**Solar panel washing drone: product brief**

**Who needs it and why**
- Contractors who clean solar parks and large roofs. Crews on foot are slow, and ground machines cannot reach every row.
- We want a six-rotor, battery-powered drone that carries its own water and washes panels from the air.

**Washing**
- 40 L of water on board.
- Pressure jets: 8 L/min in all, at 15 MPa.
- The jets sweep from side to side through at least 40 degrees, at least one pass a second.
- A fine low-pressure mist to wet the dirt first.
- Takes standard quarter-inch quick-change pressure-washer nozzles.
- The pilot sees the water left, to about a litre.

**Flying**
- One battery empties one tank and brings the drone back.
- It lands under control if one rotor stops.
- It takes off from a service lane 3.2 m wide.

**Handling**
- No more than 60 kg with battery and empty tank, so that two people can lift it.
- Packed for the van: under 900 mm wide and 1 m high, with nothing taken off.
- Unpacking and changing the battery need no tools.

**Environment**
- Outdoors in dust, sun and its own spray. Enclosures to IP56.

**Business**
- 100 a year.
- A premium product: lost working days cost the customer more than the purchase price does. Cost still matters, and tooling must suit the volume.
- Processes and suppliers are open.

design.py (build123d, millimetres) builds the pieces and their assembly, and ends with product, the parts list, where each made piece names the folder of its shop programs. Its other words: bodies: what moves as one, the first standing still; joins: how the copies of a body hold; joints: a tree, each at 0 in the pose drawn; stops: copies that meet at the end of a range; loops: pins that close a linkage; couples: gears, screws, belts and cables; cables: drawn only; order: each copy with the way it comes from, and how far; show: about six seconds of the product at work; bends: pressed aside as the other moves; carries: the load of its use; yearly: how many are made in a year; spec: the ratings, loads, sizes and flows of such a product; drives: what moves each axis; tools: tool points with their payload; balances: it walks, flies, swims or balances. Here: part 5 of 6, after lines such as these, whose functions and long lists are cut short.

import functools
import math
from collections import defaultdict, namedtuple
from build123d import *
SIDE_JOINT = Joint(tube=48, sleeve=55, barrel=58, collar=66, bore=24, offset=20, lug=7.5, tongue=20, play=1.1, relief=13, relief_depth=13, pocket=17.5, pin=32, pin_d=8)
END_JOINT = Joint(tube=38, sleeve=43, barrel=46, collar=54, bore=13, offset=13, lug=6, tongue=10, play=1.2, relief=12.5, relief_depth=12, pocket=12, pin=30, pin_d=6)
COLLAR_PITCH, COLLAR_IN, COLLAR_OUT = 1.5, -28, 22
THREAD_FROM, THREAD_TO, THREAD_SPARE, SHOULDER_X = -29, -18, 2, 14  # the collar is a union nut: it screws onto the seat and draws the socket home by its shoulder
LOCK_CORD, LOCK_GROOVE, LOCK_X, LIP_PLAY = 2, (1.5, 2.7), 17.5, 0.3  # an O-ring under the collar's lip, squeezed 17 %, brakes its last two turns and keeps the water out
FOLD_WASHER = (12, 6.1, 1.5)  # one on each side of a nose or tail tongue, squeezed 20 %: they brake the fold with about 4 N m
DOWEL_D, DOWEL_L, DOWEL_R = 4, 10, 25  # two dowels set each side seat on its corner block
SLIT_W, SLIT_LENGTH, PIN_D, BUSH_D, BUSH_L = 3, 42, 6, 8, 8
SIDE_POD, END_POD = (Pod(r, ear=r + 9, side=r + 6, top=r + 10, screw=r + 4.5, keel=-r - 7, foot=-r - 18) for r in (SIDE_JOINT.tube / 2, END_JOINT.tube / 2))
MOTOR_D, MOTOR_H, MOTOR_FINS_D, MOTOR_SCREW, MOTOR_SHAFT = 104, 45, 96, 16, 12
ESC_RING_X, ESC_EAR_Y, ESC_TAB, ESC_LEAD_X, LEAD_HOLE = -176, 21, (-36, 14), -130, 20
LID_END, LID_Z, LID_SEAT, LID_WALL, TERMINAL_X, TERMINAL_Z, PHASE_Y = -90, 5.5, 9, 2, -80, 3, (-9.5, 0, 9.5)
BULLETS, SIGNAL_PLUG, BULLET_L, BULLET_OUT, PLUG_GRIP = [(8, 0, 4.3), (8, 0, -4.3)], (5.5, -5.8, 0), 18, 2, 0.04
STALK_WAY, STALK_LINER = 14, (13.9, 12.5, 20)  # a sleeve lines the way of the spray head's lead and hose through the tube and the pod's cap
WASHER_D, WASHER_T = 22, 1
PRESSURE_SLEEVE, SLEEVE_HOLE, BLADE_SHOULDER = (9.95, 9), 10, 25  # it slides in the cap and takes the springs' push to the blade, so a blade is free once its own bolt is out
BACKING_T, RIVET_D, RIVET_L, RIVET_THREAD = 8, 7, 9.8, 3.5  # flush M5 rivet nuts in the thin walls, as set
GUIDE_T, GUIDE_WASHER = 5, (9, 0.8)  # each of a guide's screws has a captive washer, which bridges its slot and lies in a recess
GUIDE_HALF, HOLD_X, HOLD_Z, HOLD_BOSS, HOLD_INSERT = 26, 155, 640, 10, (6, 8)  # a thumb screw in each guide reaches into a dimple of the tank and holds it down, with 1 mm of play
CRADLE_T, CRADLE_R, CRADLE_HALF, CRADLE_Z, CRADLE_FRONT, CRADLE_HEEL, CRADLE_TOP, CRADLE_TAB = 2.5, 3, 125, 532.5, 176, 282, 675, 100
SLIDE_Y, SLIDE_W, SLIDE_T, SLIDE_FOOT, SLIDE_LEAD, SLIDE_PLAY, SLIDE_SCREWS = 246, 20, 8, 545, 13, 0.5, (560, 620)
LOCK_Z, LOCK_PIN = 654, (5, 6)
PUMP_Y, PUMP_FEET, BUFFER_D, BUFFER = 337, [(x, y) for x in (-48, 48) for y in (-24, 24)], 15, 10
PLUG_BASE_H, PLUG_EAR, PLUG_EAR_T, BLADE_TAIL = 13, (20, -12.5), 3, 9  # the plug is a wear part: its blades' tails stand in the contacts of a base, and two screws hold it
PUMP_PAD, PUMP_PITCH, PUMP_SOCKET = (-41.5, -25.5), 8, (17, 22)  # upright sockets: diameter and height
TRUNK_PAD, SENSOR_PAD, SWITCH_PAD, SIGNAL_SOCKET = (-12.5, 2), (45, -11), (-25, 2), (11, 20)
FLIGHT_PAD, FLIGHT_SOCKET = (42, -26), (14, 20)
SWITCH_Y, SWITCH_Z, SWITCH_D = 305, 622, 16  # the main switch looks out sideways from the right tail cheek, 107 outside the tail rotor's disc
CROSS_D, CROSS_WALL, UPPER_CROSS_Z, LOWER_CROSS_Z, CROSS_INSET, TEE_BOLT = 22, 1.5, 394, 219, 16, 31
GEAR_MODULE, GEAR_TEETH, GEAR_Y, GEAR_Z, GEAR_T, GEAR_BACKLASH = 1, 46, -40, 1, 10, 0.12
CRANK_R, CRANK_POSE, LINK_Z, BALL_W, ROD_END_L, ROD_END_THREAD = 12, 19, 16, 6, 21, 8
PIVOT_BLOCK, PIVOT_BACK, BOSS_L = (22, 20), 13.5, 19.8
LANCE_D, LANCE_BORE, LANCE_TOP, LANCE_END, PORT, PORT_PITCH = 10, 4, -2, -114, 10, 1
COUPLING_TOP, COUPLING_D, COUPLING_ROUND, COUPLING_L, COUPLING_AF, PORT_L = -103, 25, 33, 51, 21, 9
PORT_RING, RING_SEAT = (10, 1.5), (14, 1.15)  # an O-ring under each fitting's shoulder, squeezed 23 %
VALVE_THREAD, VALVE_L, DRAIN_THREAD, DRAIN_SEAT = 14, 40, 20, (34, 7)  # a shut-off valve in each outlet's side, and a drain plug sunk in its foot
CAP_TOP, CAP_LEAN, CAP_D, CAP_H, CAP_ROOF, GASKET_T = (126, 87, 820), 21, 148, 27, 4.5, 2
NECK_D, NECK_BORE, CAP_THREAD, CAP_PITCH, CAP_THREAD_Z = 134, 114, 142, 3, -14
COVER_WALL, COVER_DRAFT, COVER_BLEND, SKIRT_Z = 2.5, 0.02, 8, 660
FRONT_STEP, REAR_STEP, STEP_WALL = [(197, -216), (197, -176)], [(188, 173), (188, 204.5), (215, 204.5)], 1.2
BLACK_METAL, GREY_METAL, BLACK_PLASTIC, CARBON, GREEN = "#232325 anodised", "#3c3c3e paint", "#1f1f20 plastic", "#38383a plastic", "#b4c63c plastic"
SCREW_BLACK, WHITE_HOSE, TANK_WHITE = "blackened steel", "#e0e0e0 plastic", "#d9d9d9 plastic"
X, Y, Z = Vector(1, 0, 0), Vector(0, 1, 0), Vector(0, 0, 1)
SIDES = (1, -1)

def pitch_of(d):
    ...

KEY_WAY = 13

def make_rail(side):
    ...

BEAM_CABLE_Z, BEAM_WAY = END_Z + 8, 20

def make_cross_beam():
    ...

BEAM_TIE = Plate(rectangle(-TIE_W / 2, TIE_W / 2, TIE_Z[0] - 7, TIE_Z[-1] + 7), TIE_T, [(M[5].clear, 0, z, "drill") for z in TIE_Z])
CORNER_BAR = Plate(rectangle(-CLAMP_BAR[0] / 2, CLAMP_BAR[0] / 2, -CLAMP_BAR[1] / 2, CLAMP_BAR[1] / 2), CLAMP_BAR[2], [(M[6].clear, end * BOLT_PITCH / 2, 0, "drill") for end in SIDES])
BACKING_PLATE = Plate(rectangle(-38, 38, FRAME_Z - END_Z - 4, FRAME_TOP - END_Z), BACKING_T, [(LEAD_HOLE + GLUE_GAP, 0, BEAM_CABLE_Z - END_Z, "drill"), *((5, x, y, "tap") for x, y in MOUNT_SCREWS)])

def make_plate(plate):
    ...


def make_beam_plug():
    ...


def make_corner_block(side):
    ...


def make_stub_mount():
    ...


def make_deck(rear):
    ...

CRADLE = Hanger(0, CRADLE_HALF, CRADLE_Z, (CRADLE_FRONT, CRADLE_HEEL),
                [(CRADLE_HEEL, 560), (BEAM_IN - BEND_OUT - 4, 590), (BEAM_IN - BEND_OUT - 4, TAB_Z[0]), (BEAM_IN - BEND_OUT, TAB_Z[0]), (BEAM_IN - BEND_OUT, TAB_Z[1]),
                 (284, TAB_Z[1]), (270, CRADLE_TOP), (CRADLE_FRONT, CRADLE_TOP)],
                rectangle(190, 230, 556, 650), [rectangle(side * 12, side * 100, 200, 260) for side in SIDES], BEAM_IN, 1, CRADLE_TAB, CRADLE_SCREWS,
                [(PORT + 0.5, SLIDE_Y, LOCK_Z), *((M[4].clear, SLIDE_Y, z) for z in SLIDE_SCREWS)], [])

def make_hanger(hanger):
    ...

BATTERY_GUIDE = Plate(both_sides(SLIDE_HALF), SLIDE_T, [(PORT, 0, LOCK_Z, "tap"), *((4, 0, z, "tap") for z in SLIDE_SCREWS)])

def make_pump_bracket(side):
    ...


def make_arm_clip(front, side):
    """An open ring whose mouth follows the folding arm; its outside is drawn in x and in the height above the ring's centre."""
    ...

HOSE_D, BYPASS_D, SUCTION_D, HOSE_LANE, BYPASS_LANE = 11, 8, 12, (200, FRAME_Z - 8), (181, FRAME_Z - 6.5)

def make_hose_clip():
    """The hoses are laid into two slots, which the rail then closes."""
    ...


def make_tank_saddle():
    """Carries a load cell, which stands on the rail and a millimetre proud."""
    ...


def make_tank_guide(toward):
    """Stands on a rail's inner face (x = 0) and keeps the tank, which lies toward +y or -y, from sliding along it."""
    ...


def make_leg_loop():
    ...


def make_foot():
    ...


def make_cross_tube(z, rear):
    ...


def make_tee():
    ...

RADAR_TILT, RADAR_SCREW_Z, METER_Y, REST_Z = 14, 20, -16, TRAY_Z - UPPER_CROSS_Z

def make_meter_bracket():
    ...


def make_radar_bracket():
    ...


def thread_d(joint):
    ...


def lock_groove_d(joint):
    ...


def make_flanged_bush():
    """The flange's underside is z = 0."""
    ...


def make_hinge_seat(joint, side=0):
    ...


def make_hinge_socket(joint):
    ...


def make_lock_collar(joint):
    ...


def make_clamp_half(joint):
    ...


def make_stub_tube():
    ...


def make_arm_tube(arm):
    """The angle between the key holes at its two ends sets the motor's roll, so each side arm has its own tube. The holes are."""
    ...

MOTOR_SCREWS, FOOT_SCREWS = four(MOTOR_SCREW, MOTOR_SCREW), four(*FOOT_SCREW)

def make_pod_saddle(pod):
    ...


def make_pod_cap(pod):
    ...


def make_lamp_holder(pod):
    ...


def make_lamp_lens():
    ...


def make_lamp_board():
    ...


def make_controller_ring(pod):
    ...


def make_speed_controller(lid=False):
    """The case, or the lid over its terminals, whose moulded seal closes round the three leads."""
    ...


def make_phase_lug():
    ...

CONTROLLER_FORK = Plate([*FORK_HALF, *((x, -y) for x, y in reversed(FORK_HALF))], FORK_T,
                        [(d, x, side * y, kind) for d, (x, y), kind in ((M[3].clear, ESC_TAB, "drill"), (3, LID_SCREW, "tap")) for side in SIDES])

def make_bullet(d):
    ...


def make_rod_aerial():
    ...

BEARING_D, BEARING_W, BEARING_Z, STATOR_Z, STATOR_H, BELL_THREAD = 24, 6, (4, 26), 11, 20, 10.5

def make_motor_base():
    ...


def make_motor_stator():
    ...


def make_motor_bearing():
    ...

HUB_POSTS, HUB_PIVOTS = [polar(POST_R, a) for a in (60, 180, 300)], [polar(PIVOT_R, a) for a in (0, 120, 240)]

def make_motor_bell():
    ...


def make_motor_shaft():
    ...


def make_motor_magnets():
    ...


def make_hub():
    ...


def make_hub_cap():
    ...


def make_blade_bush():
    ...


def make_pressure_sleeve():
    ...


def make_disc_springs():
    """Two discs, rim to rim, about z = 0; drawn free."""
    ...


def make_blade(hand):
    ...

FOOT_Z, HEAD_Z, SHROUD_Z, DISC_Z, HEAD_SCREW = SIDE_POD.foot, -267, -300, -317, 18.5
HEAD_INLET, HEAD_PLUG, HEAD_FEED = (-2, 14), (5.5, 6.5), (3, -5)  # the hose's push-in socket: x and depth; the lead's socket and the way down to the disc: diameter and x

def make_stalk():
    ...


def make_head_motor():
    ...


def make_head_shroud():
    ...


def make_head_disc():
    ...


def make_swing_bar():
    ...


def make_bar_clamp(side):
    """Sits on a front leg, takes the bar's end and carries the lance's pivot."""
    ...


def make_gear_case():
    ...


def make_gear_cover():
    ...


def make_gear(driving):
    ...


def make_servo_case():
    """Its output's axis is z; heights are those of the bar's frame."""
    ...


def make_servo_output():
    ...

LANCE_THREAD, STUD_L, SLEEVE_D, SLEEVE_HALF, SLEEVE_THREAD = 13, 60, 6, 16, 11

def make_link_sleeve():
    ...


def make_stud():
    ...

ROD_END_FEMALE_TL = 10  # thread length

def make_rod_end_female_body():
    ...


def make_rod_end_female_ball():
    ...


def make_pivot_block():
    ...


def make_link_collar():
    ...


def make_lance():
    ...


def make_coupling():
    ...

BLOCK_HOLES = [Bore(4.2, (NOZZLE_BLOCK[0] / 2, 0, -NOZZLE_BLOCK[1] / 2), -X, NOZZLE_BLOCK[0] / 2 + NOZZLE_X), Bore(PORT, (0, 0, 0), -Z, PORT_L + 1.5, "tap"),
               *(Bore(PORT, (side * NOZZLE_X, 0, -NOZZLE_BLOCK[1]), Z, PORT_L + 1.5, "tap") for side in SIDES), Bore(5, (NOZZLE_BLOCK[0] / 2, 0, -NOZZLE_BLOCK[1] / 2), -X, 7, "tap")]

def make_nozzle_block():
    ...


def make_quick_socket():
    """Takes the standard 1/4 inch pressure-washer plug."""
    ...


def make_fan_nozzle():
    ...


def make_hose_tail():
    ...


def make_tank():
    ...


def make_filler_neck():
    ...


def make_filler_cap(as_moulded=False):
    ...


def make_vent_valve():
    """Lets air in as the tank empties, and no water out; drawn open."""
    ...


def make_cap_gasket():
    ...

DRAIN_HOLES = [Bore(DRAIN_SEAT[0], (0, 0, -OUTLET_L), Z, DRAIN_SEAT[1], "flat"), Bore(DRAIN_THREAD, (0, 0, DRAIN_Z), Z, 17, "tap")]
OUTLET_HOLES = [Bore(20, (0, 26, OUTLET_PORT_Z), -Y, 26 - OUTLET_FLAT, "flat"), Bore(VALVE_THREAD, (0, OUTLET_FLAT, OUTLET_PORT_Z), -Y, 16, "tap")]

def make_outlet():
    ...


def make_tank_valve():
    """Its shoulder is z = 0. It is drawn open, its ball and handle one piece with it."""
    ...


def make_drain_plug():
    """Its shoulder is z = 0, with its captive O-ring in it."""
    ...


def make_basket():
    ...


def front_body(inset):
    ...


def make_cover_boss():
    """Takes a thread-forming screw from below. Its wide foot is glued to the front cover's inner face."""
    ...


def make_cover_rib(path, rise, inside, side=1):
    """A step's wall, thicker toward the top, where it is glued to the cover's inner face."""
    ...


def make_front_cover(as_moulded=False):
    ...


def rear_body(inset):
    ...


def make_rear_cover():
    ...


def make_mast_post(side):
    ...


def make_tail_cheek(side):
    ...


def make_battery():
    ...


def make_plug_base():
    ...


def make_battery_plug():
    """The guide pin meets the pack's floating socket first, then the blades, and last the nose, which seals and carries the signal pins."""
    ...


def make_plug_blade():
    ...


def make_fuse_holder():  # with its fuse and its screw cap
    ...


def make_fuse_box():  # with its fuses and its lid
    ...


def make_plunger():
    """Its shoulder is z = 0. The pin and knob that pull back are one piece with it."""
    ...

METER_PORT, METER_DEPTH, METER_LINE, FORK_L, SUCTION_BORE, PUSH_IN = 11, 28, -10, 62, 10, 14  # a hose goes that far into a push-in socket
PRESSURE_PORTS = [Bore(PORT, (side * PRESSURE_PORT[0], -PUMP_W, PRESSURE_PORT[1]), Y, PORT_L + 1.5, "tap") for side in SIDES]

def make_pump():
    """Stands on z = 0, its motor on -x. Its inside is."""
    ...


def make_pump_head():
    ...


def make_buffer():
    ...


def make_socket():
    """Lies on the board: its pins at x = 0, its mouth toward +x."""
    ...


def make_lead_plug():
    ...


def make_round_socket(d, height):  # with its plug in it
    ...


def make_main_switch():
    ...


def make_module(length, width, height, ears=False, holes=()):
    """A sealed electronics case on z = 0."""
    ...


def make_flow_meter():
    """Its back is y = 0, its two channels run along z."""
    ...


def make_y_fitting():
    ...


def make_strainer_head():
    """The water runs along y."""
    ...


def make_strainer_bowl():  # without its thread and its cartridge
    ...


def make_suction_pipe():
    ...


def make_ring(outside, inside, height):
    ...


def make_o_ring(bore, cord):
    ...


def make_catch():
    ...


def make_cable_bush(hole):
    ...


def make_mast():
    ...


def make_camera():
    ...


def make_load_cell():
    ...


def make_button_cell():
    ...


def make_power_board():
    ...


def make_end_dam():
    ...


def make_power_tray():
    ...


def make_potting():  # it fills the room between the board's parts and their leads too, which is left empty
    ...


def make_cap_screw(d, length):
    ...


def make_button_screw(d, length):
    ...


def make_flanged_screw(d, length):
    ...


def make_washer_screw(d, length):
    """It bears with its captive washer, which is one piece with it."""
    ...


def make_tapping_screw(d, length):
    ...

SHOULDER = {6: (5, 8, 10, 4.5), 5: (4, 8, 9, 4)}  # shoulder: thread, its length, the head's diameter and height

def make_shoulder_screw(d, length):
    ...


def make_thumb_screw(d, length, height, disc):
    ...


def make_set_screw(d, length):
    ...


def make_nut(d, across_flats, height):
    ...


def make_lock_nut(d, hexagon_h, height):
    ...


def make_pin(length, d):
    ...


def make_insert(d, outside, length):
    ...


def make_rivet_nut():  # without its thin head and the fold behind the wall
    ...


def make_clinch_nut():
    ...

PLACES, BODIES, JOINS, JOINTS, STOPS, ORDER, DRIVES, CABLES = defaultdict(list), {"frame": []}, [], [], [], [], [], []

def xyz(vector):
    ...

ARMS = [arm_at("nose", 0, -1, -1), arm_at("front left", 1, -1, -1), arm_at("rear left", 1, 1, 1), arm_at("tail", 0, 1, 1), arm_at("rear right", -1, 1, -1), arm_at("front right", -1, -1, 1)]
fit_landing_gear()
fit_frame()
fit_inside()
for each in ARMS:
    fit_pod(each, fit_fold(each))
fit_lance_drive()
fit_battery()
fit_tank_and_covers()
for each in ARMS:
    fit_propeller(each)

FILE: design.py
def copies(name, piece):
    return [place * piece for place in PLACES[name]]


if __name__ == "__main__":
    assembly = Compound(children=[
        *copies("Left rail", make_rail(1)),  # Left rail
        *copies("Right rail", make_rail(-1)),  # Right rail
        *copies("Cross beam", make_cross_beam()),  # Cross beam
        *copies("Corner block A", make_corner_block(1)),  # Corner block A
        *copies("Corner block B", make_corner_block(-1)),  # Corner block B
        *copies("Clamp bar", make_plate(CORNER_BAR)),  # Clamp bar
        *copies("Backing plate", make_plate(BACKING_PLATE)),  # Backing plate
        *copies("Beam tie", make_plate(BEAM_TIE)),  # Beam tie
        *copies("Beam plug", make_beam_plug()),  # Beam plug
        *copies("Catch", make_catch()),  # Catch
        *copies("Stub mount", make_stub_mount()),  # Stub mount
        *copies("Front deck", make_deck(rear=False)),  # Front deck
        *copies("Rear deck", make_deck(rear=True)),  # Rear deck
        *copies("Cradle", make_hanger(CRADLE)),  # Cradle
        *copies("Battery guide", make_plate(BATTERY_GUIDE)),  # Battery guide
        *copies("Left pump bracket", make_pump_bracket(1)),  # Left pump bracket
        *copies("Right pump bracket", make_pump_bracket(-1)),  # Right pump bracket
        *copies("Left front clip", make_arm_clip(True, 1)),  # Left front clip
        *copies("Left rear clip", make_arm_clip(False, 1)),  # Left rear clip
        *copies("Left bar clamp", make_bar_clamp(1)),  # Left bar clamp
        *copies("Left tail cheek", make_tail_cheek(1)),  # Left tail cheek
        *copies("Right front clip", make_arm_clip(True, -1)),  # Right front clip
        *copies("Right rear clip", make_arm_clip(False, -1)),  # Right rear clip
        *copies("Right bar clamp", make_bar_clamp(-1)),  # Right bar clamp
        *copies("Right tail cheek", make_tail_cheek(-1)),  # Right tail cheek

        *copies("Hose clip", make_hose_clip()),  # Hose clip
        *copies("Tank saddle", make_tank_saddle()),  # Tank saddle
        *copies("Tank guide A", make_tank_guide(1)),  # Tank guide A
        *copies("Tank guide B", make_tank_guide(-1)),  # Tank guide B
        *copies("Leg loop", make_leg_loop()),  # Leg loop
        *copies("Foot", make_foot()),  # Foot
        *copies("Front cross tube", make_cross_tube(UPPER_CROSS_Z, False)),  # Front cross tube
        *copies("Upper cross tube", make_cross_tube(UPPER_CROSS_Z, True)),  # Upper cross tube
        *copies("Lower cross tube", make_cross_tube(LOWER_CROSS_Z, True)),  # Lower cross tube
        *copies("Tee", make_tee()),  # Tee
        *copies("Meter bracket", make_meter_bracket()),  # Meter bracket
        *copies("Radar bracket", make_radar_bracket()),  # Radar bracket
        *copies("Left hinge seat", make_hinge_seat(SIDE_JOINT, 1)),  # Left hinge seat
        *copies("Right hinge seat", make_hinge_seat(SIDE_JOINT, -1)),  # Right hinge seat
        *copies("End hinge seat", make_hinge_seat(END_JOINT)),  # End hinge seat
        *copies("Side hinge socket", make_hinge_socket(SIDE_JOINT)),  # Side hinge socket
        *copies("Side lock collar", make_lock_collar(SIDE_JOINT)),  # Side lock collar
        *copies("Side lock ring", make_o_ring(lock_groove_d(SIDE_JOINT), LOCK_CORD)),  # Side lock ring
        *copies("Side clamp half", make_clamp_half(SIDE_JOINT)),  # Side clamp half
        *copies("Side controller ring", make_controller_ring(SIDE_POD)),  # Side controller ring
        *copies("Side pod saddle", make_pod_saddle(SIDE_POD)),  # Side pod saddle
        *copies("Side pod cap", make_pod_cap(SIDE_POD)),  # Side pod cap
        *copies("Side lamp holder", make_lamp_holder(SIDE_POD)),  # Side lamp holder
        *copies("Side hinge pin", make_pin(SIDE_JOINT.pin, SIDE_JOINT.pin_d)),  # Side hinge pin
        *copies("End hinge socket", make_hinge_socket(END_JOINT)),  # End hinge socket
        *copies("End lock collar", make_lock_collar(END_JOINT)),  # End lock collar
        *copies("End lock ring", make_o_ring(lock_groove_d(END_JOINT), LOCK_CORD)),  # End lock ring
        *copies("End clamp half", make_clamp_half(END_JOINT)),  # End clamp half
        *copies("End controller ring", make_controller_ring(END_POD)),  # End controller ring
        *copies("End pod saddle", make_pod_saddle(END_POD)),  # End pod saddle
        *copies("End pod cap", make_pod_cap(END_POD)),  # End pod cap
        *copies("End lamp holder", make_lamp_holder(END_POD)),  # End lamp holder
        *copies("End hinge pin", make_pin(END_JOINT.pin, END_JOINT.pin_d)),  # End hinge pin
        *copies("Hinge bush", make_ring(BUSH_D, END_JOINT.pin_d + 0.04, BUSH_L)),  # Hinge bush
        *copies("Flanged bush", make_flanged_bush()),  # Flanged bush
        *copies("Dowel", make_pin(DOWEL_L, DOWEL_D)),  # Dowel
        *copies("Fold washer", make_ring(*FOLD_WASHER)),  # Fold washer
        *copies("Front left arm tube", make_arm_tube(ARMS[1])),  # Front left arm tube
        *copies("Rear left arm tube", make_arm_tube(ARMS[2])),  # Rear left arm tube
        *copies("Rear right arm tube", make_arm_tube(ARMS[4])),  # Rear right arm tube
        *copies("Front right arm tube", make_arm_tube(ARMS[5])),  # Front right arm tube
        *copies("End arm tube", make_arm_tube(ARMS[0])),  # End arm tube
        *copies("Stub tube", make_stub_tube()),  # Stub tube
        *copies("Lamp lens", make_lamp_lens()),  # Lamp lens
        *copies("Lamp board", make_lamp_board()),  # Lamp board
        *copies("Speed controller", make_speed_controller()),  # Speed controller
        *copies("Terminal lid", make_speed_controller(lid=True)),  # Terminal lid
        *copies("Phase lug", make_phase_lug()),  # Phase lug
        *copies("Controller fork", make_plate(CONTROLLER_FORK)),  # Controller fork
        *copies("Bullet plug", make_bullet(BULLETS[0][0])),  # Bullet plug
        *copies("Signal plug", make_bullet(SIGNAL_PLUG[0])),  # Signal plug
        *copies("Spray head plug", make_bullet(HEAD_PLUG[0])),  # Spray head plug
        *copies("Motor base", make_motor_base()),  # Motor base
        *copies("Motor stator", make_motor_stator()),  # Motor stator
        *copies("Motor bearing", make_motor_bearing()),  # Motor bearing
        *copies("Motor bell", make_motor_bell()),  # Motor bell
        *copies("Motor magnets", make_motor_magnets()),  # Motor magnets
        *copies("Motor shaft", make_motor_shaft()),  # Motor shaft
        *copies("Hub", make_hub()),  # Hub
        *copies("Hub cap", make_hub_cap()),  # Hub cap
        *copies("Anticlockwise blade", make_blade(1)),  # Anticlockwise blade
        *copies("Clockwise blade", make_blade(-1)),  # Clockwise blade
        *copies("Blade bush", make_blade_bush()),  # Blade bush
        *copies("Nylon washer", make_ring(WASHER_D, 6.4, WASHER_T)),  # Nylon washer
        *copies("Pressure sleeve", make_pressure_sleeve()),  # Pressure sleeve
        *copies("Disc springs", make_disc_springs()),  # Disc springs
        *copies("Blade bolt", make_shoulder_screw(6, BLADE_SHOULDER)),  # Blade bolt
        *copies("Lance bolt", make_shoulder_screw(6, 20)),  # Lance bolt
        *copies("Idler bolt", make_shoulder_screw(5, 6)),  # Idler bolt
        *copies("Stalk", make_stalk()),  # Stalk
        *copies("Stalk liner", make_ring(*STALK_LINER)),  # Stalk liner
        *copies("Spray head motor", make_head_motor()),  # Spray head motor
        *copies("Spray head shroud", make_head_shroud()),  # Spray head shroud
        *copies("Spray disc", make_head_disc()),  # Spray disc
        *copies("Swing bar", make_swing_bar()),  # Swing bar
        *copies("Gear case", make_gear_case()),  # Gear case
        *copies("Gear cover", make_gear_cover()),  # Gear cover
        *copies("Drive gear", make_gear(driving=True)),  # Drive gear
        *copies("Idler gear", make_gear(driving=False)),  # Idler gear
        *copies("Servo", make_servo_case()),  # Servo
        *copies("Servo output", make_servo_output()),  # Servo output
        *copies("Insert M4", make_insert(4, 5, 8)),  # Insert M4
        *copies("Insert M5", make_insert(5, *HOLD_INSERT)),  # Insert M5
        *copies("Link sleeve", make_link_sleeve()),  # Link sleeve
        *copies("Link stud", make_stud()),  # Link stud
        *copies("Rod end", make_rod_end_female_body()),  # Rod end
        *copies("Rod end ball", make_rod_end_female_ball()),  # Rod end ball
        *copies("Crank spacer", make_ring(5, 3.2, LINK_Z - BALL_W / 2 - GEAR_Z - GEAR_T)),  # Crank spacer
        *copies("Pivot bush", make_ring(BUSH_D, PIN_D + 0.04, 6)),  # Pivot bush
        *copies("Pivot block", make_pivot_block()),  # Pivot block
        *copies("Link collar", make_link_collar()),  # Link collar
        *copies("Lance", make_lance()),  # Lance
        *copies("Coupling", make_coupling()),  # Coupling
        *copies("Nozzle block", make_nozzle_block()),  # Nozzle block
        *copies("Quick socket", make_quick_socket()),  # Quick socket
        *copies("Fan nozzle", make_fan_nozzle()),  # Fan nozzle
        *copies("Port ring", make_o_ring(*PORT_RING)),  # Port ring
        *copies("Hose tail", make_hose_tail()),  # Hose tail
        *copies("Tank", make_tank()),  # Tank
        *copies("Filler neck", make_filler_neck()),  # Filler neck
        *copies("Filler cap", make_filler_cap()),  # Filler cap
        *copies("Cap gasket", make_cap_gasket()),  # Cap gasket
        *copies("Vent valve", make_vent_valve()),  # Vent valve
        *copies("Outlet", make_outlet()),  # Outlet
        *copies("Tank valve", make_tank_valve()),  # Tank valve
        *copies("Drain plug", make_drain_plug()),  # Drain plug
        *copies("Filler basket", make_basket()),  # Filler basket
        *copies("Strainer head", make_strainer_head()),  # Strainer head
        *copies("Strainer bowl", make_strainer_bowl()),  # Strainer bowl
        *copies("Strainer pipe", make_ring(SUCTION_D, SUCTION_BORE, 2 * PUSH_IN + 2)),  # Strainer pipe
        *copies("Front cover", make_front_cover()),  # Front cover
        *copies("Rear cover", make_rear_cover()),  # Rear cover
        *copies("Front rib", make_cover_rib(FRONT_STEP, 32, front_body(COVER_WALL))),  # Front rib
        *copies("Left rear rib", make_cover_rib(REAR_STEP, 92, rear_body(COVER_WALL))),  # Left rear rib
        *copies("Right rear rib", make_cover_rib(REAR_STEP, 92, rear_body(COVER_WALL), -1)),  # Right rear rib
        *copies("Cover boss", make_cover_boss()),  # Cover boss
        *copies("Left mast post", make_mast_post(1)),  # Left mast post
        *copies("Right mast post", make_mast_post(-1)),  # Right mast post
        *copies("Battery", make_battery()),  # Battery
        *copies("Index plunger", make_plunger()),  # Index plunger
        *copies("Battery plug", make_battery_plug()),  # Battery plug
        *copies("Plug blade", make_plug_blade()),  # Plug blade
        *copies("Plug base", make_plug_base()),  # Plug base
        *copies("Rotor fuse", make_fuse_holder()),  # Rotor fuse
        *copies("Pump fuse", make_fuse_holder()),  # Pump fuse
        *copies("Fuse box", make_fuse_box()),  # Fuse box
        *copies("End dam", make_end_dam()),  # End dam
        *copies("Flight socket", make_round_socket(*FLIGHT_SOCKET)),  # Flight socket
        *copies("Power socket", make_socket()),  # Power socket
        *copies("Lead plug", make_lead_plug()),  # Lead plug
        *copies("Pump socket", make_round_socket(*PUMP_SOCKET)),  # Pump socket
        *copies("Signal socket", make_round_socket(*SIGNAL_SOCKET)),  # Signal socket
        *copies("Power board", make_power_board()),  # Power board
        *copies("Power tray", make_power_tray()),  # Power tray
        *copies("Potting", make_potting()),  # Potting
        *copies("Main switch", make_main_switch()),  # Main switch
        *copies("Switch nut", make_nut(SWITCH_D, 19, 3)),  # Switch nut
        *copies("Pump", make_pump()),  # Pump
        *copies("Pump head", make_pump_head()),  # Pump head
        *copies("Rubber buffer", make_buffer()),  # Rubber buffer
        *copies("Flow meter", make_flow_meter()),  # Flow meter
        *copies("Meter pipe", make_ring(SUCTION_D, SUCTION_BORE, 64)),  # Meter pipe
        *copies("Suction pipe", make_suction_pipe()),  # Suction pipe
        *copies("Y fitting", make_y_fitting()),  # Y fitting
        *copies("Large cable bush", make_cable_bush(BEAM_WAY)),  # Large cable bush
        *copies("Small cable bush", make_cable_bush(KEY_WAY)),  # Small cable bush
        *copies("Lead bush", make_ring(LEAD_HOLE, LEAD_HOLE - 2, BACKING_T)),  # Lead bush
        *copies("Flight controller", make_module(64, 44, 18, ears=True)),  # Flight controller
        *copies("Radio", make_module(64, 44, 16, ears=True)),  # Radio
        *copies("CAN hub", make_module(54, 36, 14)),  # CAN hub
        *copies("Weighing module", make_module(54, 36, 12)),  # Weighing module
        *copies("Front radar", make_module(70, 44, 14)),  # Front radar
        *copies("Rear radar", make_module(72, 62, 16, holes=[(side * 25, -RADAR_SCREW_Z) for side in SIDES])),  # Rear radar
        *copies("Height radar", make_module(76, 58, 17, holes=[(-29, 10), (29, 10)])),  # Height radar
        *copies("Camera", make_camera()),  # Camera
        *copies("Mast aerial", make_mast()),  # Mast aerial
        *copies("Rod aerial", make_rod_aerial()),  # Rod aerial
        *copies("Load cell", make_load_cell()),  # Load cell
        *copies("Button load cell", make_button_cell()),  # Button load cell
        *copies("Lock nut M4", make_lock_nut(4, 3.2, 5)),  # Lock nut M4
        *copies("Rivet nut M5", make_rivet_nut()),  # Rivet nut M5
        *copies("Clinch nut M4", make_clinch_nut()),  # Clinch nut M4
        *copies("Thumb screw M4x10", make_thumb_screw(4, 10, 9.5, 3.5)),  # Thumb screw M4x10
        *copies("Thumb screw M5x20", make_thumb_screw(5, 20, 11.5, 4)),  # Thumb screw M5x20
        *copies("Flanged screw M4x8", make_flanged_screw(4, 8)),  # Flanged screw M4x8
        *copies("Washer screw M3x8", make_washer_screw(3, 8)),  # Washer screw M3x8
        *copies("Thin nut M12", make_nut(12, 18, 6)),  # Thin nut M12
        *copies("Button screw M3x12", make_button_screw(3, 12)),  # Button screw M3x12
        *copies("Button screw M3x16", make_button_screw(3, 16)),  # Button screw M3x16
        *copies("Button screw M3x20", make_button_screw(3, 20)),  # Button screw M3x20
        *copies("Button screw M3x6", make_button_screw(3, 6)),  # Button screw M3x6
        *copies("Button screw M3x8", make_button_screw(3, 8)),  # Button screw M3x8
        *copies("Button screw M4x35", make_button_screw(4, 35)),  # Button screw M4x35
        *copies("Button screw M4x40", make_button_screw(4, 40)),  # Button screw M4x40
        *copies("Button screw M4x6", make_button_screw(4, 6)),  # Button screw M4x6
        *copies("Button screw M4x8", make_button_screw(4, 8)),  # Button screw M4x8
        *copies("Button screw M5x14", make_button_screw(5, 14)),  # Button screw M5x14
        *copies("Screw M3x12", make_cap_screw(3, 12)),  # Screw M3x12
        *copies("Screw M3x10", make_cap_screw(3, 10)),  # Screw M3x10
        *copies("Screw M3x6", make_cap_screw(3, 6)),  # Screw M3x6
        *copies("Screw M3x8", make_cap_screw(3, 8)),  # Screw M3x8
        *copies("Screw M4x10", make_cap_screw(4, 10)),  # Screw M4x10
        *copies("Screw M4x16", make_cap_screw(4, 16)),  # Screw M4x16
        *copies("Screw M4x35", make_cap_screw(4, 35)),  # Screw M4x35
        *copies("Screw M5x12", make_cap_screw(5, 12)),  # Screw M5x12
        *copies("Screw M5x35", make_cap_screw(5, 35)),  # Screw M5x35
        *copies("Screw M5x45", make_cap_screw(5, 45)),  # Screw M5x45
        *copies("Screw M6x16", make_cap_screw(6, 16)),  # Screw M6x16
        *copies("Set screw M4x5", make_set_screw(4, 5)),  # Set screw M4x5
        *copies("Set screw M5x6", make_set_screw(5, 6)),  # Set screw M5x6
        *copies("Tapping screw 2.9x13", make_tapping_screw(2.9, 13)),  # Tapping screw 2.9x13
        *copies("Tapping screw 2.9x16", make_tapping_screw(2.9, 16)),  # Tapping screw 2.9x16
        *copies("Tapping screw 2.9x9.5", make_tapping_screw(2.9, 9.5)),  # Tapping screw 2.9x9.5
        *copies("Tapping screw 3.9x13", make_tapping_screw(3.9, 13)),  # Tapping screw 3.9x13
        *copies("Tapping screw 3.9x16", make_tapping_screw(3.9, 16)),  # Tapping screw 3.9x16
    ])


def made(folder, material, finish, **more):
    return {"folder": folder, "material": material, "finish": finish, **more}


def bought(name, material, finish, grams, **more):
    return {"bought": name, "material": material, "finish": finish, "grams": grams, **more}


def threaded(d, start, way, length, pitch=None, male=True):
    return {"male": male, "d": d, "pitch": pitch or pitch_of(d), "from": xyz(start), "to": xyz(Vector(start) + way * length)}


def tapped(d, start, way, length, pitch=None):
    return threaded(d, start, way, length, pitch, male=False)


def collar_thread(joint, male):
    start, end = (THREAD_FROM, THREAD_TO) if male else (COLLAR_IN, THREAD_TO + THREAD_SPARE)
    return [threaded(thread_d(joint), (start, 0, 0), X, end - start, COLLAR_PITCH, male)]


MOTOR = "brushless outrunner motor 9220, 80 KV, 18S, 28 kgf thrust, with two sealed 6901 bearings"
SPRAY_HEAD = "centrifugal spray head with its motor and CAN driver, 67.5 V 60 W, 16,000 rpm, 8 mm push-in inlet, four-pin socket"
SERVO = "sealed CAN servo 66 x 30, metal gears, 28 V, 2.4 N m, limited to 1 A and set to 0.6 N m at most, 180 deg, 7 mm hexagon output"
PUMP = "self-priming three-plunger pump with unloader and an electric valve for its two low-pressure ports, 8 L/min at 15 MPa, on a 67.5 V 2.5 kW brushless motor with its CAN driver"
NOZZLE = "15 degree fan nozzle, 0.5 mm, in a 1/4 inch quick socket M10 x 1, 25 MPa"
ROD_END = "female rod end M3, right-hand, bore 3, 2.4 kN"
STRAINER = "line strainer, push-in for 12 mm hose, with screw bowl and 80 mesh stainless cartridge of 30 cm2, 15 L/min"
BATTERY_PLUG = "blind-mate battery plug, renewable head with guide pin, two blades, four signal pins and a seal to its base, 100 V 300 A, 600 A peak, IP67 when mated"
SPIN = {f"{arm.name} rotor": 1 for arm in ARMS} | {"front left disc": 2, "front right disc": 2}


def flying(turns, sweep):
    return {"move": {**{joint: 360 * turns * ratio for joint, ratio in SPIN.items()}, "sweep": sweep}, "seconds": 1.2, "steady": True}


product = {
    "name": "Solar panel cleaning hexacopter",
    "yearly": 100,
    "pieces": {
        "Left rail": made("left_rail", "aluminium 6063-T6", BLACK_METAL),
        "Right rail": made("right_rail", "aluminium 6063-T6", BLACK_METAL),
        "Cross beam": made("cross_beam", "aluminium 6063-T6", BLACK_METAL),
        "Corner block A": made("corner_block_a", "aluminium 6061-T6", BLACK_METAL),
        "Corner block B": made("corner_block_b", "aluminium 6061-T6", BLACK_METAL),
        "Clamp bar": made("clamp_bar", "aluminium 7075-T6", BLACK_METAL),
        "Backing plate": made("backing_plate", "aluminium 6061-T6", BLACK_METAL),
        "Beam tie": made("beam_tie", "aluminium 6061-T6", BLACK_METAL),
        "Beam plug": made("beam_plug", "aluminium 6061-T6", BLACK_METAL),
        "Catch": bought("EPDM round cord 6 mm, 70 Shore A, 28 long", "rubber EPDM", "black rubber", 0.9),
        "Stub mount": made("stub_mount", "aluminium 6061-T6", BLACK_METAL),
        "Front deck": made("front_deck", "aluminium 5052-H32", BLACK_METAL),
        "Rear deck": made("rear_deck", "aluminium 5052-H32", BLACK_METAL),
        "Cradle": made("cradle", "aluminium 5052-H32", BLACK_METAL),
        "Battery guide": made("battery_guide", "aluminium 6061-T6", BLACK_METAL, threads=[tapped(PORT, (0, LOCK_Z, 0), Z, SLIDE_T)]),
        "Left pump bracket": made("left_pump_bracket", "aluminium 5052-H32", BLACK_METAL),
        "Right pump bracket": made("right_pump_bracket", "aluminium 5052-H32", BLACK_METAL),
        "Left front clip": made("left_front_clip", "PA12", BLACK_PLASTIC),
        "Left rear clip": made("left_rear_clip", "PA12", BLACK_PLASTIC),
        "Left bar clamp": made("left_bar_clamp", "PA12", BLACK_PLASTIC),
        "Left tail cheek": made("left_tail_cheek", "PA12", BLACK_PLASTIC),
        "Right front clip": made("right_front_clip", "PA12", BLACK_PLASTIC),
        "Right rear clip": made("right_rear_clip", "PA12", BLACK_PLASTIC),
        "Right bar clamp": made("right_bar_clamp", "PA12", BLACK_PLASTIC),
        "Right tail cheek": made("right_tail_cheek", "PA12", BLACK_PLASTIC),
        "Hose clip": made("hose_clip", "PA12", BLACK_PLASTIC),
        "Tank saddle": made("tank_saddle", "PA12", BLACK_PLASTIC),
        "Tank guide A": made("tank_guide_a", "PA12", BLACK_PLASTIC),
        "Tank guide B": made("tank_guide_b", "PA12", BLACK_PLASTIC),
        "Leg loop": made("leg_loop", "aluminium 6061-T6", GREY_METAL),
        "Foot": made("foot", "rubber EPDM", "black rubber"),
        "Front cross tube": made("front_cross_tube", "aluminium 6063-T6", BLACK_METAL),
        "Upper cross tube": made("upper_cross_tube", "aluminium 6063-T6", BLACK_METAL),
        "Lower cross tube": made("lower_cross_tube", "aluminium 6063-T6", BLACK_METAL),
        "Tee": made("tee", "PA12", BLACK_PLASTIC),
        "Meter bracket": made("meter_bracket", "PA12", BLACK_PLASTIC),
        "Radar bracket": made("radar_bracket", "PA12", BLACK_PLASTIC),
        "Left hinge seat": made("left_hinge_seat", "aluminium 6061-T6", BLACK_METAL, threads=collar_thread(SIDE_JOINT, True)),
        "Right hinge seat": made("right_hinge_seat", "aluminium 6061-T6", BLACK_METAL, threads=collar_thread(SIDE_JOINT, True)),
        "End hinge seat": made("end_hinge_seat", "aluminium 6061-T6", BLACK_METAL, threads=collar_thread(END_JOINT, True)),
        "Side hinge socket": made("side_hinge_socket", "aluminium 6061-T6", BLACK_METAL),
        "Side lock collar": made("side_lock_collar", "aluminium 6061-T6", BLACK_METAL, threads=collar_thread(SIDE_JOINT, False)),
        "Side lock ring": {"bought": "ORING 52x2", "material": "rubber EPDM"},
        "Side clamp half": made("side_clamp_half", "aluminium 6061-T6", BLACK_METAL),
        "Side controller ring": made("side_controller_ring", "PA12", BLACK_PLASTIC),
        "Side pod saddle": made("side_pod_saddle", "aluminium 6063-T6", BLACK_METAL),
        "Side pod cap": made("side_pod_cap", "aluminium 6063-T6", BLACK_METAL),
        "Side lamp holder": made("side_lamp_holder", "PA12", BLACK_PLASTIC),
        "Side hinge pin": bought("hardened and ground pin 8 x 32, knurled for 5 mm at one end", "stainless steel 420", "stainless steel", 12.4),
        "End hinge socket": made("end_hinge_socket", "aluminium 6061-T6", BLACK_METAL),
        "End lock collar": made("end_lock_collar", "aluminium 6061-T6", BLACK_METAL, threads=collar_thread(END_JOINT, False)),
        "End lock ring": {"bought": "ORING 40x2", "material": "rubber EPDM"},
        "End clamp half": made("end_clamp_half", "aluminium 6061-T6", BLACK_METAL),
        "End controller ring": made("end_controller_ring", "PA12", BLACK_PLASTIC),
        "End pod saddle": made("end_pod_saddle", "aluminium 6063-T6", BLACK_METAL),
        "End pod cap": made("end_pod_cap", "aluminium 6063-T6", BLACK_METAL),
        "End lamp holder": made("end_lamp_holder", "PA12", BLACK_PLASTIC),
        "End hinge pin": bought("hardened and ground pin 6 x 30, knurled for 6 mm at one end", "stainless steel 420", "stainless steel", 6.6),
        "Hinge bush": bought("wrapped composite bush 6 x 8 x 8", "steel, bronze and PTFE", "bronze", 1.2),
        "Flanged bush": bought("wrapped composite flanged bush 8 x 10 x 9.5, flange 13 x 1, 140 MPa sliding", "steel, bronze and PTFE", "bronze", 2.2),
        "Dowel": {"bought": "ISO2338 4x10", "finish": "stainless steel"},
        "Fold washer": bought("friction washer 6.1 x 12 x 1.5, 90 Shore A", "rubber NBR", "black rubber", 0.2),
        "Front left arm tube": bought("carbon fibre tube 48 x 44, 802 long, cut and drilled for the front left arm", "carbon fibre", CARBON, 358),
        "Rear left arm tube": bought("carbon fibre tube 48 x 44, 802 long, cut and drilled for the rear left arm", "carbon fibre", CARBON, 358),
        "Rear right arm tube": bought("carbon fibre tube 48 x 44, 802 long, cut and drilled for the rear right arm", "carbon fibre", CARBON, 358),
        "Front right arm tube": bought("carbon fibre tube 48 x 44, 802 long, cut and drilled for the front right arm", "carbon fibre", CARBON, 358),
        "End arm tube": bought("carbon fibre tube 38 x 34, cut and drilled, 340 long", "carbon fibre", CARBON, 119),
        "Stub tube": bought("carbon fibre tube 38 x 34, cut and drilled, 139 long", "carbon fibre", CARBON, 49),
        "Lamp lens": made("lamp_lens", "PC", "clear"),
        "Lamp board": bought("LED navigation lamp module 12 V 2 W", "aluminium", "white plastic", 5),
        "Speed controller": bought("potted brushless speed controller, 18S (80 V), 80 A, 150 A peak in the phases, input limited to 100 A, PWM and isolated CAN, three M4 phase terminals, IP67, with 12 V lamp output",
                                   "aluminium", BLACK_METAL, 350, threads=[tapped(4, (TERMINAL_X, y, TERMINAL_Z), -Z, 7) for y in PHASE_Y]),
        "Terminal lid": bought("the speed controller's terminal lid, with moulded seal, IP67", "PA6-GF30 V0", BLACK_PLASTIC, 14),
        "Phase lug": bought("crimped ring lug M4 for 6 mm2, on the motor's lead", "copper", "tin", 1.5),
        "Controller fork": made("controller_fork", "aluminium 6061-T6", BLACK_METAL),
        "Bullet plug": bought("sealed bullet plug 8 mm with a 6 mm contact, keyed by pole, 100 V 100 A, 200 A peak, IP67", "PA6 V0 and gilt brass", BLACK_PLASTIC, 5),
        "Signal plug": bought("sealed keyed four-pin signal plug 5.5 mm, IP67", "PA6 V0 and gilt brass", BLACK_PLASTIC, 1.5),
        "Spray head plug": bought("sealed keyed four-pin plug 5.5 mm, 100 V 2 A, IP67", "PA6 V0 and gilt brass", BLACK_PLASTIC, 1.5),
        "Motor base": bought(MOTOR, "aluminium 7075", BLACK_METAL, 95, threads=[tapped(4, (x, y, 0), Z, 7.5) for x, y in MOTOR_SCREWS]),
        "Motor stator": bought(MOTOR, "copper on silicon steel", "copper", 560),
        "Motor bearing": bought(MOTOR, "bearing steel", "steel", 11),
        "Motor bell": bought(MOTOR, "aluminium and steel", BLACK_METAL, 215, threads=[tapped(4, (x, y, MOTOR_H), -Z, BELL_THREAD) for x, y in HUB_POSTS]),
        "Motor magnets": bought(MOTOR, "neodymium", "nickel", 120),
        "Motor shaft": bought(MOTOR, "hardened steel", "steel", 42),
        "Hub": made("hub", "aluminium 7075-T6", BLACK_METAL),
        "Hub cap": made("hub_cap", "aluminium 7075-T6", BLACK_METAL),
        "Anticlockwise blade": made("anticlockwise_blade", "PA6-GF30", BLACK_PLASTIC),
        "Clockwise blade": made("clockwise_blade", "PA6-GF30", BLACK_PLASTIC),
        "Blade bush": made("blade_bush", "aluminium 7075-T6", BLACK_METAL),
        "Nylon washer": bought("nylon washer 6.4 x 22 x 1", "PA6", BLACK_PLASTIC, 0.4),
        "Pressure sleeve": made("pressure_sleeve", "stainless steel 303", SCREW_BLACK),
        "Disc springs": bought("disc spring DIN 2093 C, 12.5 x 6.2 x 0.35, 151 N, two in series", "stainless spring steel 301", SCREW_BLACK, 0.5, flexible=True),
        "Blade bolt": bought("shoulder screw 6 x 25, M5, class 12.9, black zinc flake, with locking patch", "alloy steel 42CrMo4", SCREW_BLACK, 9.3, threads=[threaded(5, (0, 0, 0), -Z, SHOULDER[6][1])]),
        "Lance bolt": bought("shoulder screw 6 x 20, M5, class 12.9, black zinc flake", "alloy steel 42CrMo4", SCREW_BLACK, 8.2, threads=[threaded(5, (0, 0, 0), -Z, SHOULDER[6][1])]),
        "Idler bolt": bought("shoulder screw 5 x 6, M4, class 12.9, black zinc flake", "alloy steel 42CrMo4", SCREW_BLACK, 3.5, threads=[threaded(4, (0, 0, 0), -Z, SHOULDER[5][1])]),
        "Stalk": made("stalk", "PA12", BLACK_PLASTIC),
        "Stalk liner": bought("nylon edge liner for a 14 mm hole, 20 long", "PA6", BLACK_PLASTIC, 0.7),
        "Spray head motor": bought(SPRAY_HEAD, "aluminium", "aluminium", 270, threads=[tapped(3, (0, side * HEAD_SCREW, HEAD_Z), -Z, 5) for side in SIDES]),
        "Spray head shroud": bought(SPRAY_HEAD, "PA6-GF30", BLACK_PLASTIC, 50),
        "Spray disc": bought(SPRAY_HEAD, "acetal (POM)", BLACK_PLASTIC, 39),
        "Swing bar": made("swing_bar", "aluminium 6063-T6", BLACK_METAL),
        "Gear case": made("gear_case", "PA12", BLACK_PLASTIC),
        "Gear cover": made("gear_cover", "PA12", BLACK_PLASTIC),
        "Drive gear": made("drive_gear", "aluminium 6061-T6", BLACK_METAL),
        "Idler gear": made("idler_gear", "brass C360", "brass"),
        "Servo": bought(SERVO, "aluminium", BLACK_METAL, 190),
        "Servo output": bought(SERVO, "stainless steel 303", "steel", 8, threads=[tapped(4, (0, 0, GEAR_Z + GEAR_T - 3.2), -Z, 9.8)]),
        "Insert M4": {"bought": "INSERT M4x8"},
        "Insert M5": {"bought": "INSERT M5x8"},
        "Link sleeve": made("link_sleeve", "stainless steel 303", "stainless steel"),
        "Link stud": {"bought": f"ROD M3x{STUD_L}", "finish": "stainless steel"},
        "Rod end": bought(ROD_END, "zinc steel", "zinc steel", 4.5, threads=[tapped(3, (0, 0, -ROD_END_L), Z, ROD_END_FEMALE_TL)]),
        "Rod end ball": bought(ROD_END, "bearing steel", "chrome", 1.5),
        "Crank spacer": bought("spacer sleeve 3.2 x 5 x 2", "stainless steel 304", "stainless steel", 0.2),
        "Pivot bush": bought("wrapped composite bush 6 x 8 x 6", "steel, bronze and PTFE", "bronze", 0.9),
        "Pivot block": made("pivot_block", "aluminium 6061-T6", BLACK_METAL, threads=[tapped(PORT, (0, PIVOT_BLOCK[1] / 2, 0), -Y, PIVOT_BLOCK[1])]),
        "Link collar": made("link_collar", "aluminium 6061-T6", BLACK_METAL),
        "Lance": made("lance", "stainless steel 316", "stainless steel", threads=[threaded(PORT, (0, 0, 0), Z, LANCE_THREAD), threaded(PORT, (0, 0, LANCE_TOP - LANCE_END), -Z, LANCE_THREAD)]),
        "Coupling": made("coupling", "brass C360", "brass", threads=[tapped(PORT, (0, 0, 0), -Z, 13), threaded(PORT, (0, 0, -COUPLING_L - PORT_L), Z, PORT_L)]),
        "Nozzle block": made("nozzle_block", "aluminium 6061-T6", "#0b5f94 anodised", threads=[tapped(hole.d, hole.at, hole.way, hole.depth) for hole in BLOCK_HOLES[1:4]]),
        "Quick socket": bought(NOZZLE, "stainless steel 304", "stainless steel", 34, threads=[threaded(PORT, (0, 0, 0), Z, PORT_L)]),
        "Fan nozzle": bought(NOZZLE, "stainless steel 303", "#f08a1c plastic", 14),
        "Port ring": {"bought": "ORING 10x1.5", "material": "rubber EPDM"},
        "Hose tail": bought("swivel pressure hose end M10 x 1, 25 MPa", "brass", "brass", 9, threads=[threaded(PORT, (0, 0, 0), -Z, PORT_L)]),
        "Tank": made("tank", "HDPE", TANK_WHITE),
        "Filler neck": made("filler_neck", "HDPE", TANK_WHITE, threads=[threaded(CAP_THREAD, (0, 0, 1 - CAP_H), Z, CAP_H + CAP_THREAD_Z - 3, CAP_PITCH)]),
        "Filler cap": made("filler_cap", "HDPE", BLACK_PLASTIC, threads=[tapped(CAP_THREAD, (0, 0, -CAP_H), Z, CAP_H + CAP_THREAD_Z, CAP_PITCH)]),
        "Cap gasket": made("cap_gasket", "rubber EPDM", "black rubber"),
        "Vent valve": bought("duckbill valve 7 mm", "silicone", "black rubber", 0.2),
        "Outlet": made("outlet", "HDPE", BLACK_PLASTIC, threads=[tapped(hole.d, hole.at, hole.way, hole.depth) for hole in (OUTLET_HOLES[1], DRAIN_HOLES[1])]),

        "Tank valve": bought("ball valve M14 with captive O-ring, push-in for 12 mm hose, 9 mm bore", "PP", BLACK_PLASTIC, 14, threads=[threaded(VALVE_THREAD, (0, 0, 0), -Z, 9)]),
        "Drain plug": bought("winged drain plug M20 with captive O-ring", "PP", BLACK_PLASTIC, 6, threads=[threaded(DRAIN_THREAD, (0, 0, 0), -Z, 12)]),
        "Filler basket": bought("filler basket 90 x 70, 30 mesh", "PP", BLACK_PLASTIC, 22),
        "Strainer head": bought(STRAINER, "PP", BLACK_PLASTIC, 32),
        "Strainer bowl": bought(STRAINER, "PP", BLACK_PLASTIC, 24),
        "Strainer pipe": bought("nylon tube 12 x 10, 30 long", "PA12", WHITE_HOSE, 1.1),
        "Front cover": made("front_cover", "ASA", GREEN),
        "Rear cover": made("rear_cover", "ASA", GREEN),
        "Front rib": made("front_rib", "ASA", GREEN),
        "Left rear rib": made("left_rear_rib", "ASA", GREEN),
        "Right rear rib": made("right_rear_rib", "ASA", GREEN),
        "Cover boss": made("cover_boss", "ASA", GREEN),
        "Left mast post": made("left_mast_post", "PA12", BLACK_PLASTIC),
        "Right mast post": made("right_mast_post", "PA12", BLACK_PLASTIC),
        "Battery": bought("lithium battery pack 18S, 67.5 V 24 Ah, with protection board, soft start, CAN, fuse, thermistor and finger-safe socket, IP56", "lithium cells in a plastic case", BLACK_PLASTIC, 12000),
        "Index plunger": bought("index plunger M10 x 1, 5 mm pin, with rest position", "stainless steel 303", SCREW_BLACK, 22, threads=[threaded(PORT, (0, 0, 0), -Z, CRADLE_T + SLIDE_T)]),
        "Battery plug": bought(BATTERY_PLUG, "PA6-GF30 V0", BLACK_PLASTIC, 20),
        "Plug blade": bought(BATTERY_PLUG, "copper", "silver", 15),
        "Plug base": bought("board base of the blind-mate battery plug, two louvred contacts and four signal contacts, 100 V 300 A, 600 A peak", "PA6-GF30 V0 and copper", BLACK_PLASTIC, 42,
                            threads=[tapped(3, (side * PLUG_EAR[0], PLUG_EAR[1], PLUG_BASE_H), -Z, 7) for side in SIDES]),
        "Rotor fuse": bought("sealed upright board fuse holder with screw cap, IP67, and 14 x 22 cartridge fuse 100 A 170 V DC", "PA6 V0 and copper", BLACK_PLASTIC, 20),
        "Pump fuse": bought("sealed upright board fuse holder with screw cap, IP67, and 14 x 22 cartridge fuse 50 A 170 V DC", "PA6 V0 and copper", BLACK_PLASTIC, 20),
        "Fuse box": bought("sealed six-way board fuse holder with lid, IP67, and 2410 fuses, five of 2 A and one of 3 A, 125 V DC", "PA6 V0 and tinned brass", BLACK_PLASTIC, 7),
        "End dam": made("end_dam", "rubber EPDM", "black rubber"),
        "Flight socket": bought("sealed upright board socket with plug, twelve pins, 100 V 2 A, IP67", "PA6 V0 and gilt brass", BLACK_PLASTIC, 7),
        "Power socket": bought("sealed board socket, angled, two 6 mm power contacts and four signal pins, 100 V 100 A, 200 A peak, IP67", "PA6 V0 and gilt brass", BLACK_PLASTIC, 14),
        "Lead plug": bought("sealed latching lead plug, two 6 mm power contacts and four signal pins, 100 V 100 A, 200 A peak, IP67", "PA6 V0 and gilt brass", BLACK_PLASTIC, 12),
        "Pump socket": bought("sealed upright board socket with plug, two power and two signal pins, 100 V 60 A, IP67", "PA6 V0 and gilt brass", BLACK_PLASTIC, 14),
        "Signal socket": bought("sealed upright board socket with plug, eight pins, 100 V 3 A, IP67", "PA6 V0 and gilt brass", BLACK_PLASTIC, 5),
        "Power board": made("power_board", "FR4", "green"),
        "Power tray": made("power_tray", "PA12", BLACK_PLASTIC),
        "Potting": bought("heat-conducting polyurethane potting resin, V0, 0.10 L", "polyurethane resin", BLACK_PLASTIC, 150),
        "Main switch": bought("latching push-pull main switch M16 x 1, 30 V 1 A, IP67", "aluminium", "#c0281e plastic", 18, threads=[threaded(SWITCH_D, (0, 0, 0), -Z, 12)]),
        "Switch nut": bought("panel nut M16 x 1", "brass", "nickel", 2.8, threads=[tapped(SWITCH_D, (0, 0, 0), Z, 3)]),
        "Pump": bought(PUMP, "aluminium", BLACK_METAL, 4700, threads=[tapped(4, (x, y, 0), Z, 9) for x, y in PUMP_FEET]),
        "Pump head": bought(PUMP, "brass", BLACK_METAL, 1200, threads=[tapped(hole.d, hole.at, hole.way, hole.depth) for hole in PRESSURE_PORTS]),
        "Rubber buffer": bought("rubber buffer mount 15 x 10 M4, stud and tapped hole", "rubber NR and steel", "black rubber", 7, threads=[tapped(4, (0, 0, 0), Z, 4), threaded(4, (0, 0, BUFFER), Z, 8)]),
        "Flow meter": bought("two-channel electromagnetic flow meter, 12 V, 0.3 to 12 L/min", "PA6-GF30", BLACK_PLASTIC, 140, threads=[tapped(3, (side * 20, 0, -21), -Y, 6) for side in SIDES]),
        "Meter pipe": bought("nylon tube 12 x 10, 64 long", "PA12", WHITE_HOSE, 2.3),
        "Suction pipe": bought("nylon tube 12 x 10, 124 long, bent warm", "PA12", WHITE_HOSE, 4.4),
        "Y fitting": bought("full-bore push-in Y fitting for 12 mm hose", "PBT", BLACK_PLASTIC, 20),
        "Large cable bush": bought("nylon edge liner for a 20 mm hole", "PA6", BLACK_PLASTIC, 0.5),
        "Small cable bush": bought("nylon edge liner for a 13 mm hole", "PA6", BLACK_PLASTIC, 0.3),
        "Lead bush": bought("nylon edge liner for a 20 mm hole, 8 long", "PA6", BLACK_PLASTIC, 0.5),
        "Flight controller": bought("flight controller with damped inertial unit and dual RTK receiver, two redundant 5 V inputs, six PWM outputs and two isolated CAN buses, IP56", "aluminium", BLACK_METAL, 130),
        "Radio": bought("2.4 GHz control and video radio, 12 V 6 W, IP56", "aluminium", BLACK_METAL, 90),
        "CAN hub": bought("payload CAN hub, 12 isolated and short-proof ports for 12, 28 and 67.5 V, terminated, IP56", "ABS", BLACK_PLASTIC, 50),
        "Weighing module": bought("four-channel load cell amplifier, 24 bit, with 5 V excitation and CAN, 12 V 0.5 W, IP67", "ABS", BLACK_PLASTIC, 35),
        "Front radar": bought("millimetre-wave obstacle radar, 12 V 2 W, IP67", "PBT", BLACK_PLASTIC, 80),
        "Rear radar": bought("rear obstacle radar, 12 V 2 W, IP67", "PBT", BLACK_PLASTIC, 95, threads=[tapped(3, (side * 25, -RADAR_SCREW_Z, 0), Z, 6) for side in SIDES]),
        "Height radar": bought("height radar with downward camera, 12 V 3 W, IP67", "PBT", BLACK_PLASTIC, 110, threads=[tapped(3, (side * 29, 10, 0), Z, 6) for side in SIDES]),
        "Camera": bought("forward camera, 12 V 1 W, IP67", "aluminium", BLACK_METAL, 12),
        "Mast aerial": bought("helical RTK satellite aerial, M12 base", "ASA", GREY_METAL, 28, threads=[threaded(12, (0, 0, 0), -Z, 12, 1.75)]),
        "Rod aerial": bought("2.4 GHz rod aerial", "TPU", BLACK_PLASTIC, 9),
        "Load cell": bought("load cell 50 kg with overload stop, 5 V bridge, IP67", "aluminium", BLACK_METAL, 25),
        "Button load cell": bought("button load cell 50 kg with overload stop, 5 V bridge, IP67", "stainless steel 304", "stainless steel", 18),
        "Lock nut M4": {"bought": "ISO10511 M4 stainless", "finish": SCREW_BLACK},
        "Rivet nut M5": bought("knurled rivet nut M5, flush head, grip 1.5 to 3.5", "stainless steel 304", "stainless steel", 1.5, threads=[tapped(5, (0, 0, -RIVET_THREAD), -Z, RIVET_L - RIVET_THREAD)]),
        "Clinch nut M4": {"bought": "CLINCH M4"},
        "Thumb screw M4x10": bought("captive knurled thumb screw M4 x 10, with collar and locking patch, head 16 x 9.5", "stainless steel 303", SCREW_BLACK, 8.6, threads=[threaded(4, (0, 0, 0), -Z, 10)]),
        "Thumb screw M5x20": bought("knurled thumb screw M5 x 20, with collar and locking patch, head 20 x 11.5", "stainless steel 303", SCREW_BLACK, 16.6, threads=[threaded(5, (0, 0, 0), -Z, 20)]),
        "Flanged screw M4x8": bought("flanged button head socket screw M4 x 8, flange 9.4, A2, with locking patch", "stainless steel 304", SCREW_BLACK, 1.5, threads=[threaded(4, (0, 0, 0), -Z, 8)]),
        "Washer screw M3x8": bought("socket head screw M3 x 8 with captive washer 9 x 0.8, A2, with locking patch", "stainless steel 304", SCREW_BLACK, 1.3, threads=[threaded(3, (0, 0, 0), -Z, 8 - GUIDE_WASHER[1])]),
        "Thin nut M12": {"bought": "ISO4035 M12 stainless"},
        "Button screw M3x12": {"bought": "ISO7380 M3x12 A2", "finish": SCREW_BLACK},
        "Button screw M3x16": {"bought": "ISO7380 M3x16 A2", "finish": SCREW_BLACK},
        "Button screw M3x20": {"bought": "ISO7380 M3x20 A2", "finish": SCREW_BLACK},
        "Button screw M3x6": {"bought": "ISO7380 M3x6 A2", "finish": SCREW_BLACK},
        "Button screw M3x8": {"bought": "ISO7380 M3x8 A2", "finish": SCREW_BLACK},
        "Button screw M4x35": {"bought": "ISO7380 M4x35 A2", "finish": SCREW_BLACK},
        "Button screw M4x40": {"bought": "ISO7380 M4x40 A2", "finish": SCREW_BLACK},
        "Button screw M4x6": {"bought": "ISO7380 M4x6 A2", "finish": SCREW_BLACK},
        "Button screw M4x8": {"bought": "ISO7380 M4x8 A2", "finish": SCREW_BLACK},
        "Button screw M5x14": {"bought": "ISO7380 M5x14 A2", "finish": SCREW_BLACK},
        "Screw M3x12": {"bought": "ISO4762 M3x12 A4-80", "finish": SCREW_BLACK},
        "Screw M3x10": {"bought": "ISO4762 M3x10 A4-80", "finish": SCREW_BLACK},
        "Screw M3x6": {"bought": "ISO4762 M3x6 A4-80", "finish": SCREW_BLACK},
        "Screw M3x8": {"bought": "ISO4762 M3x8 A4-80", "finish": SCREW_BLACK},
        "Screw M4x10": {"bought": "ISO4762 M4x10 A4-80", "finish": SCREW_BLACK},
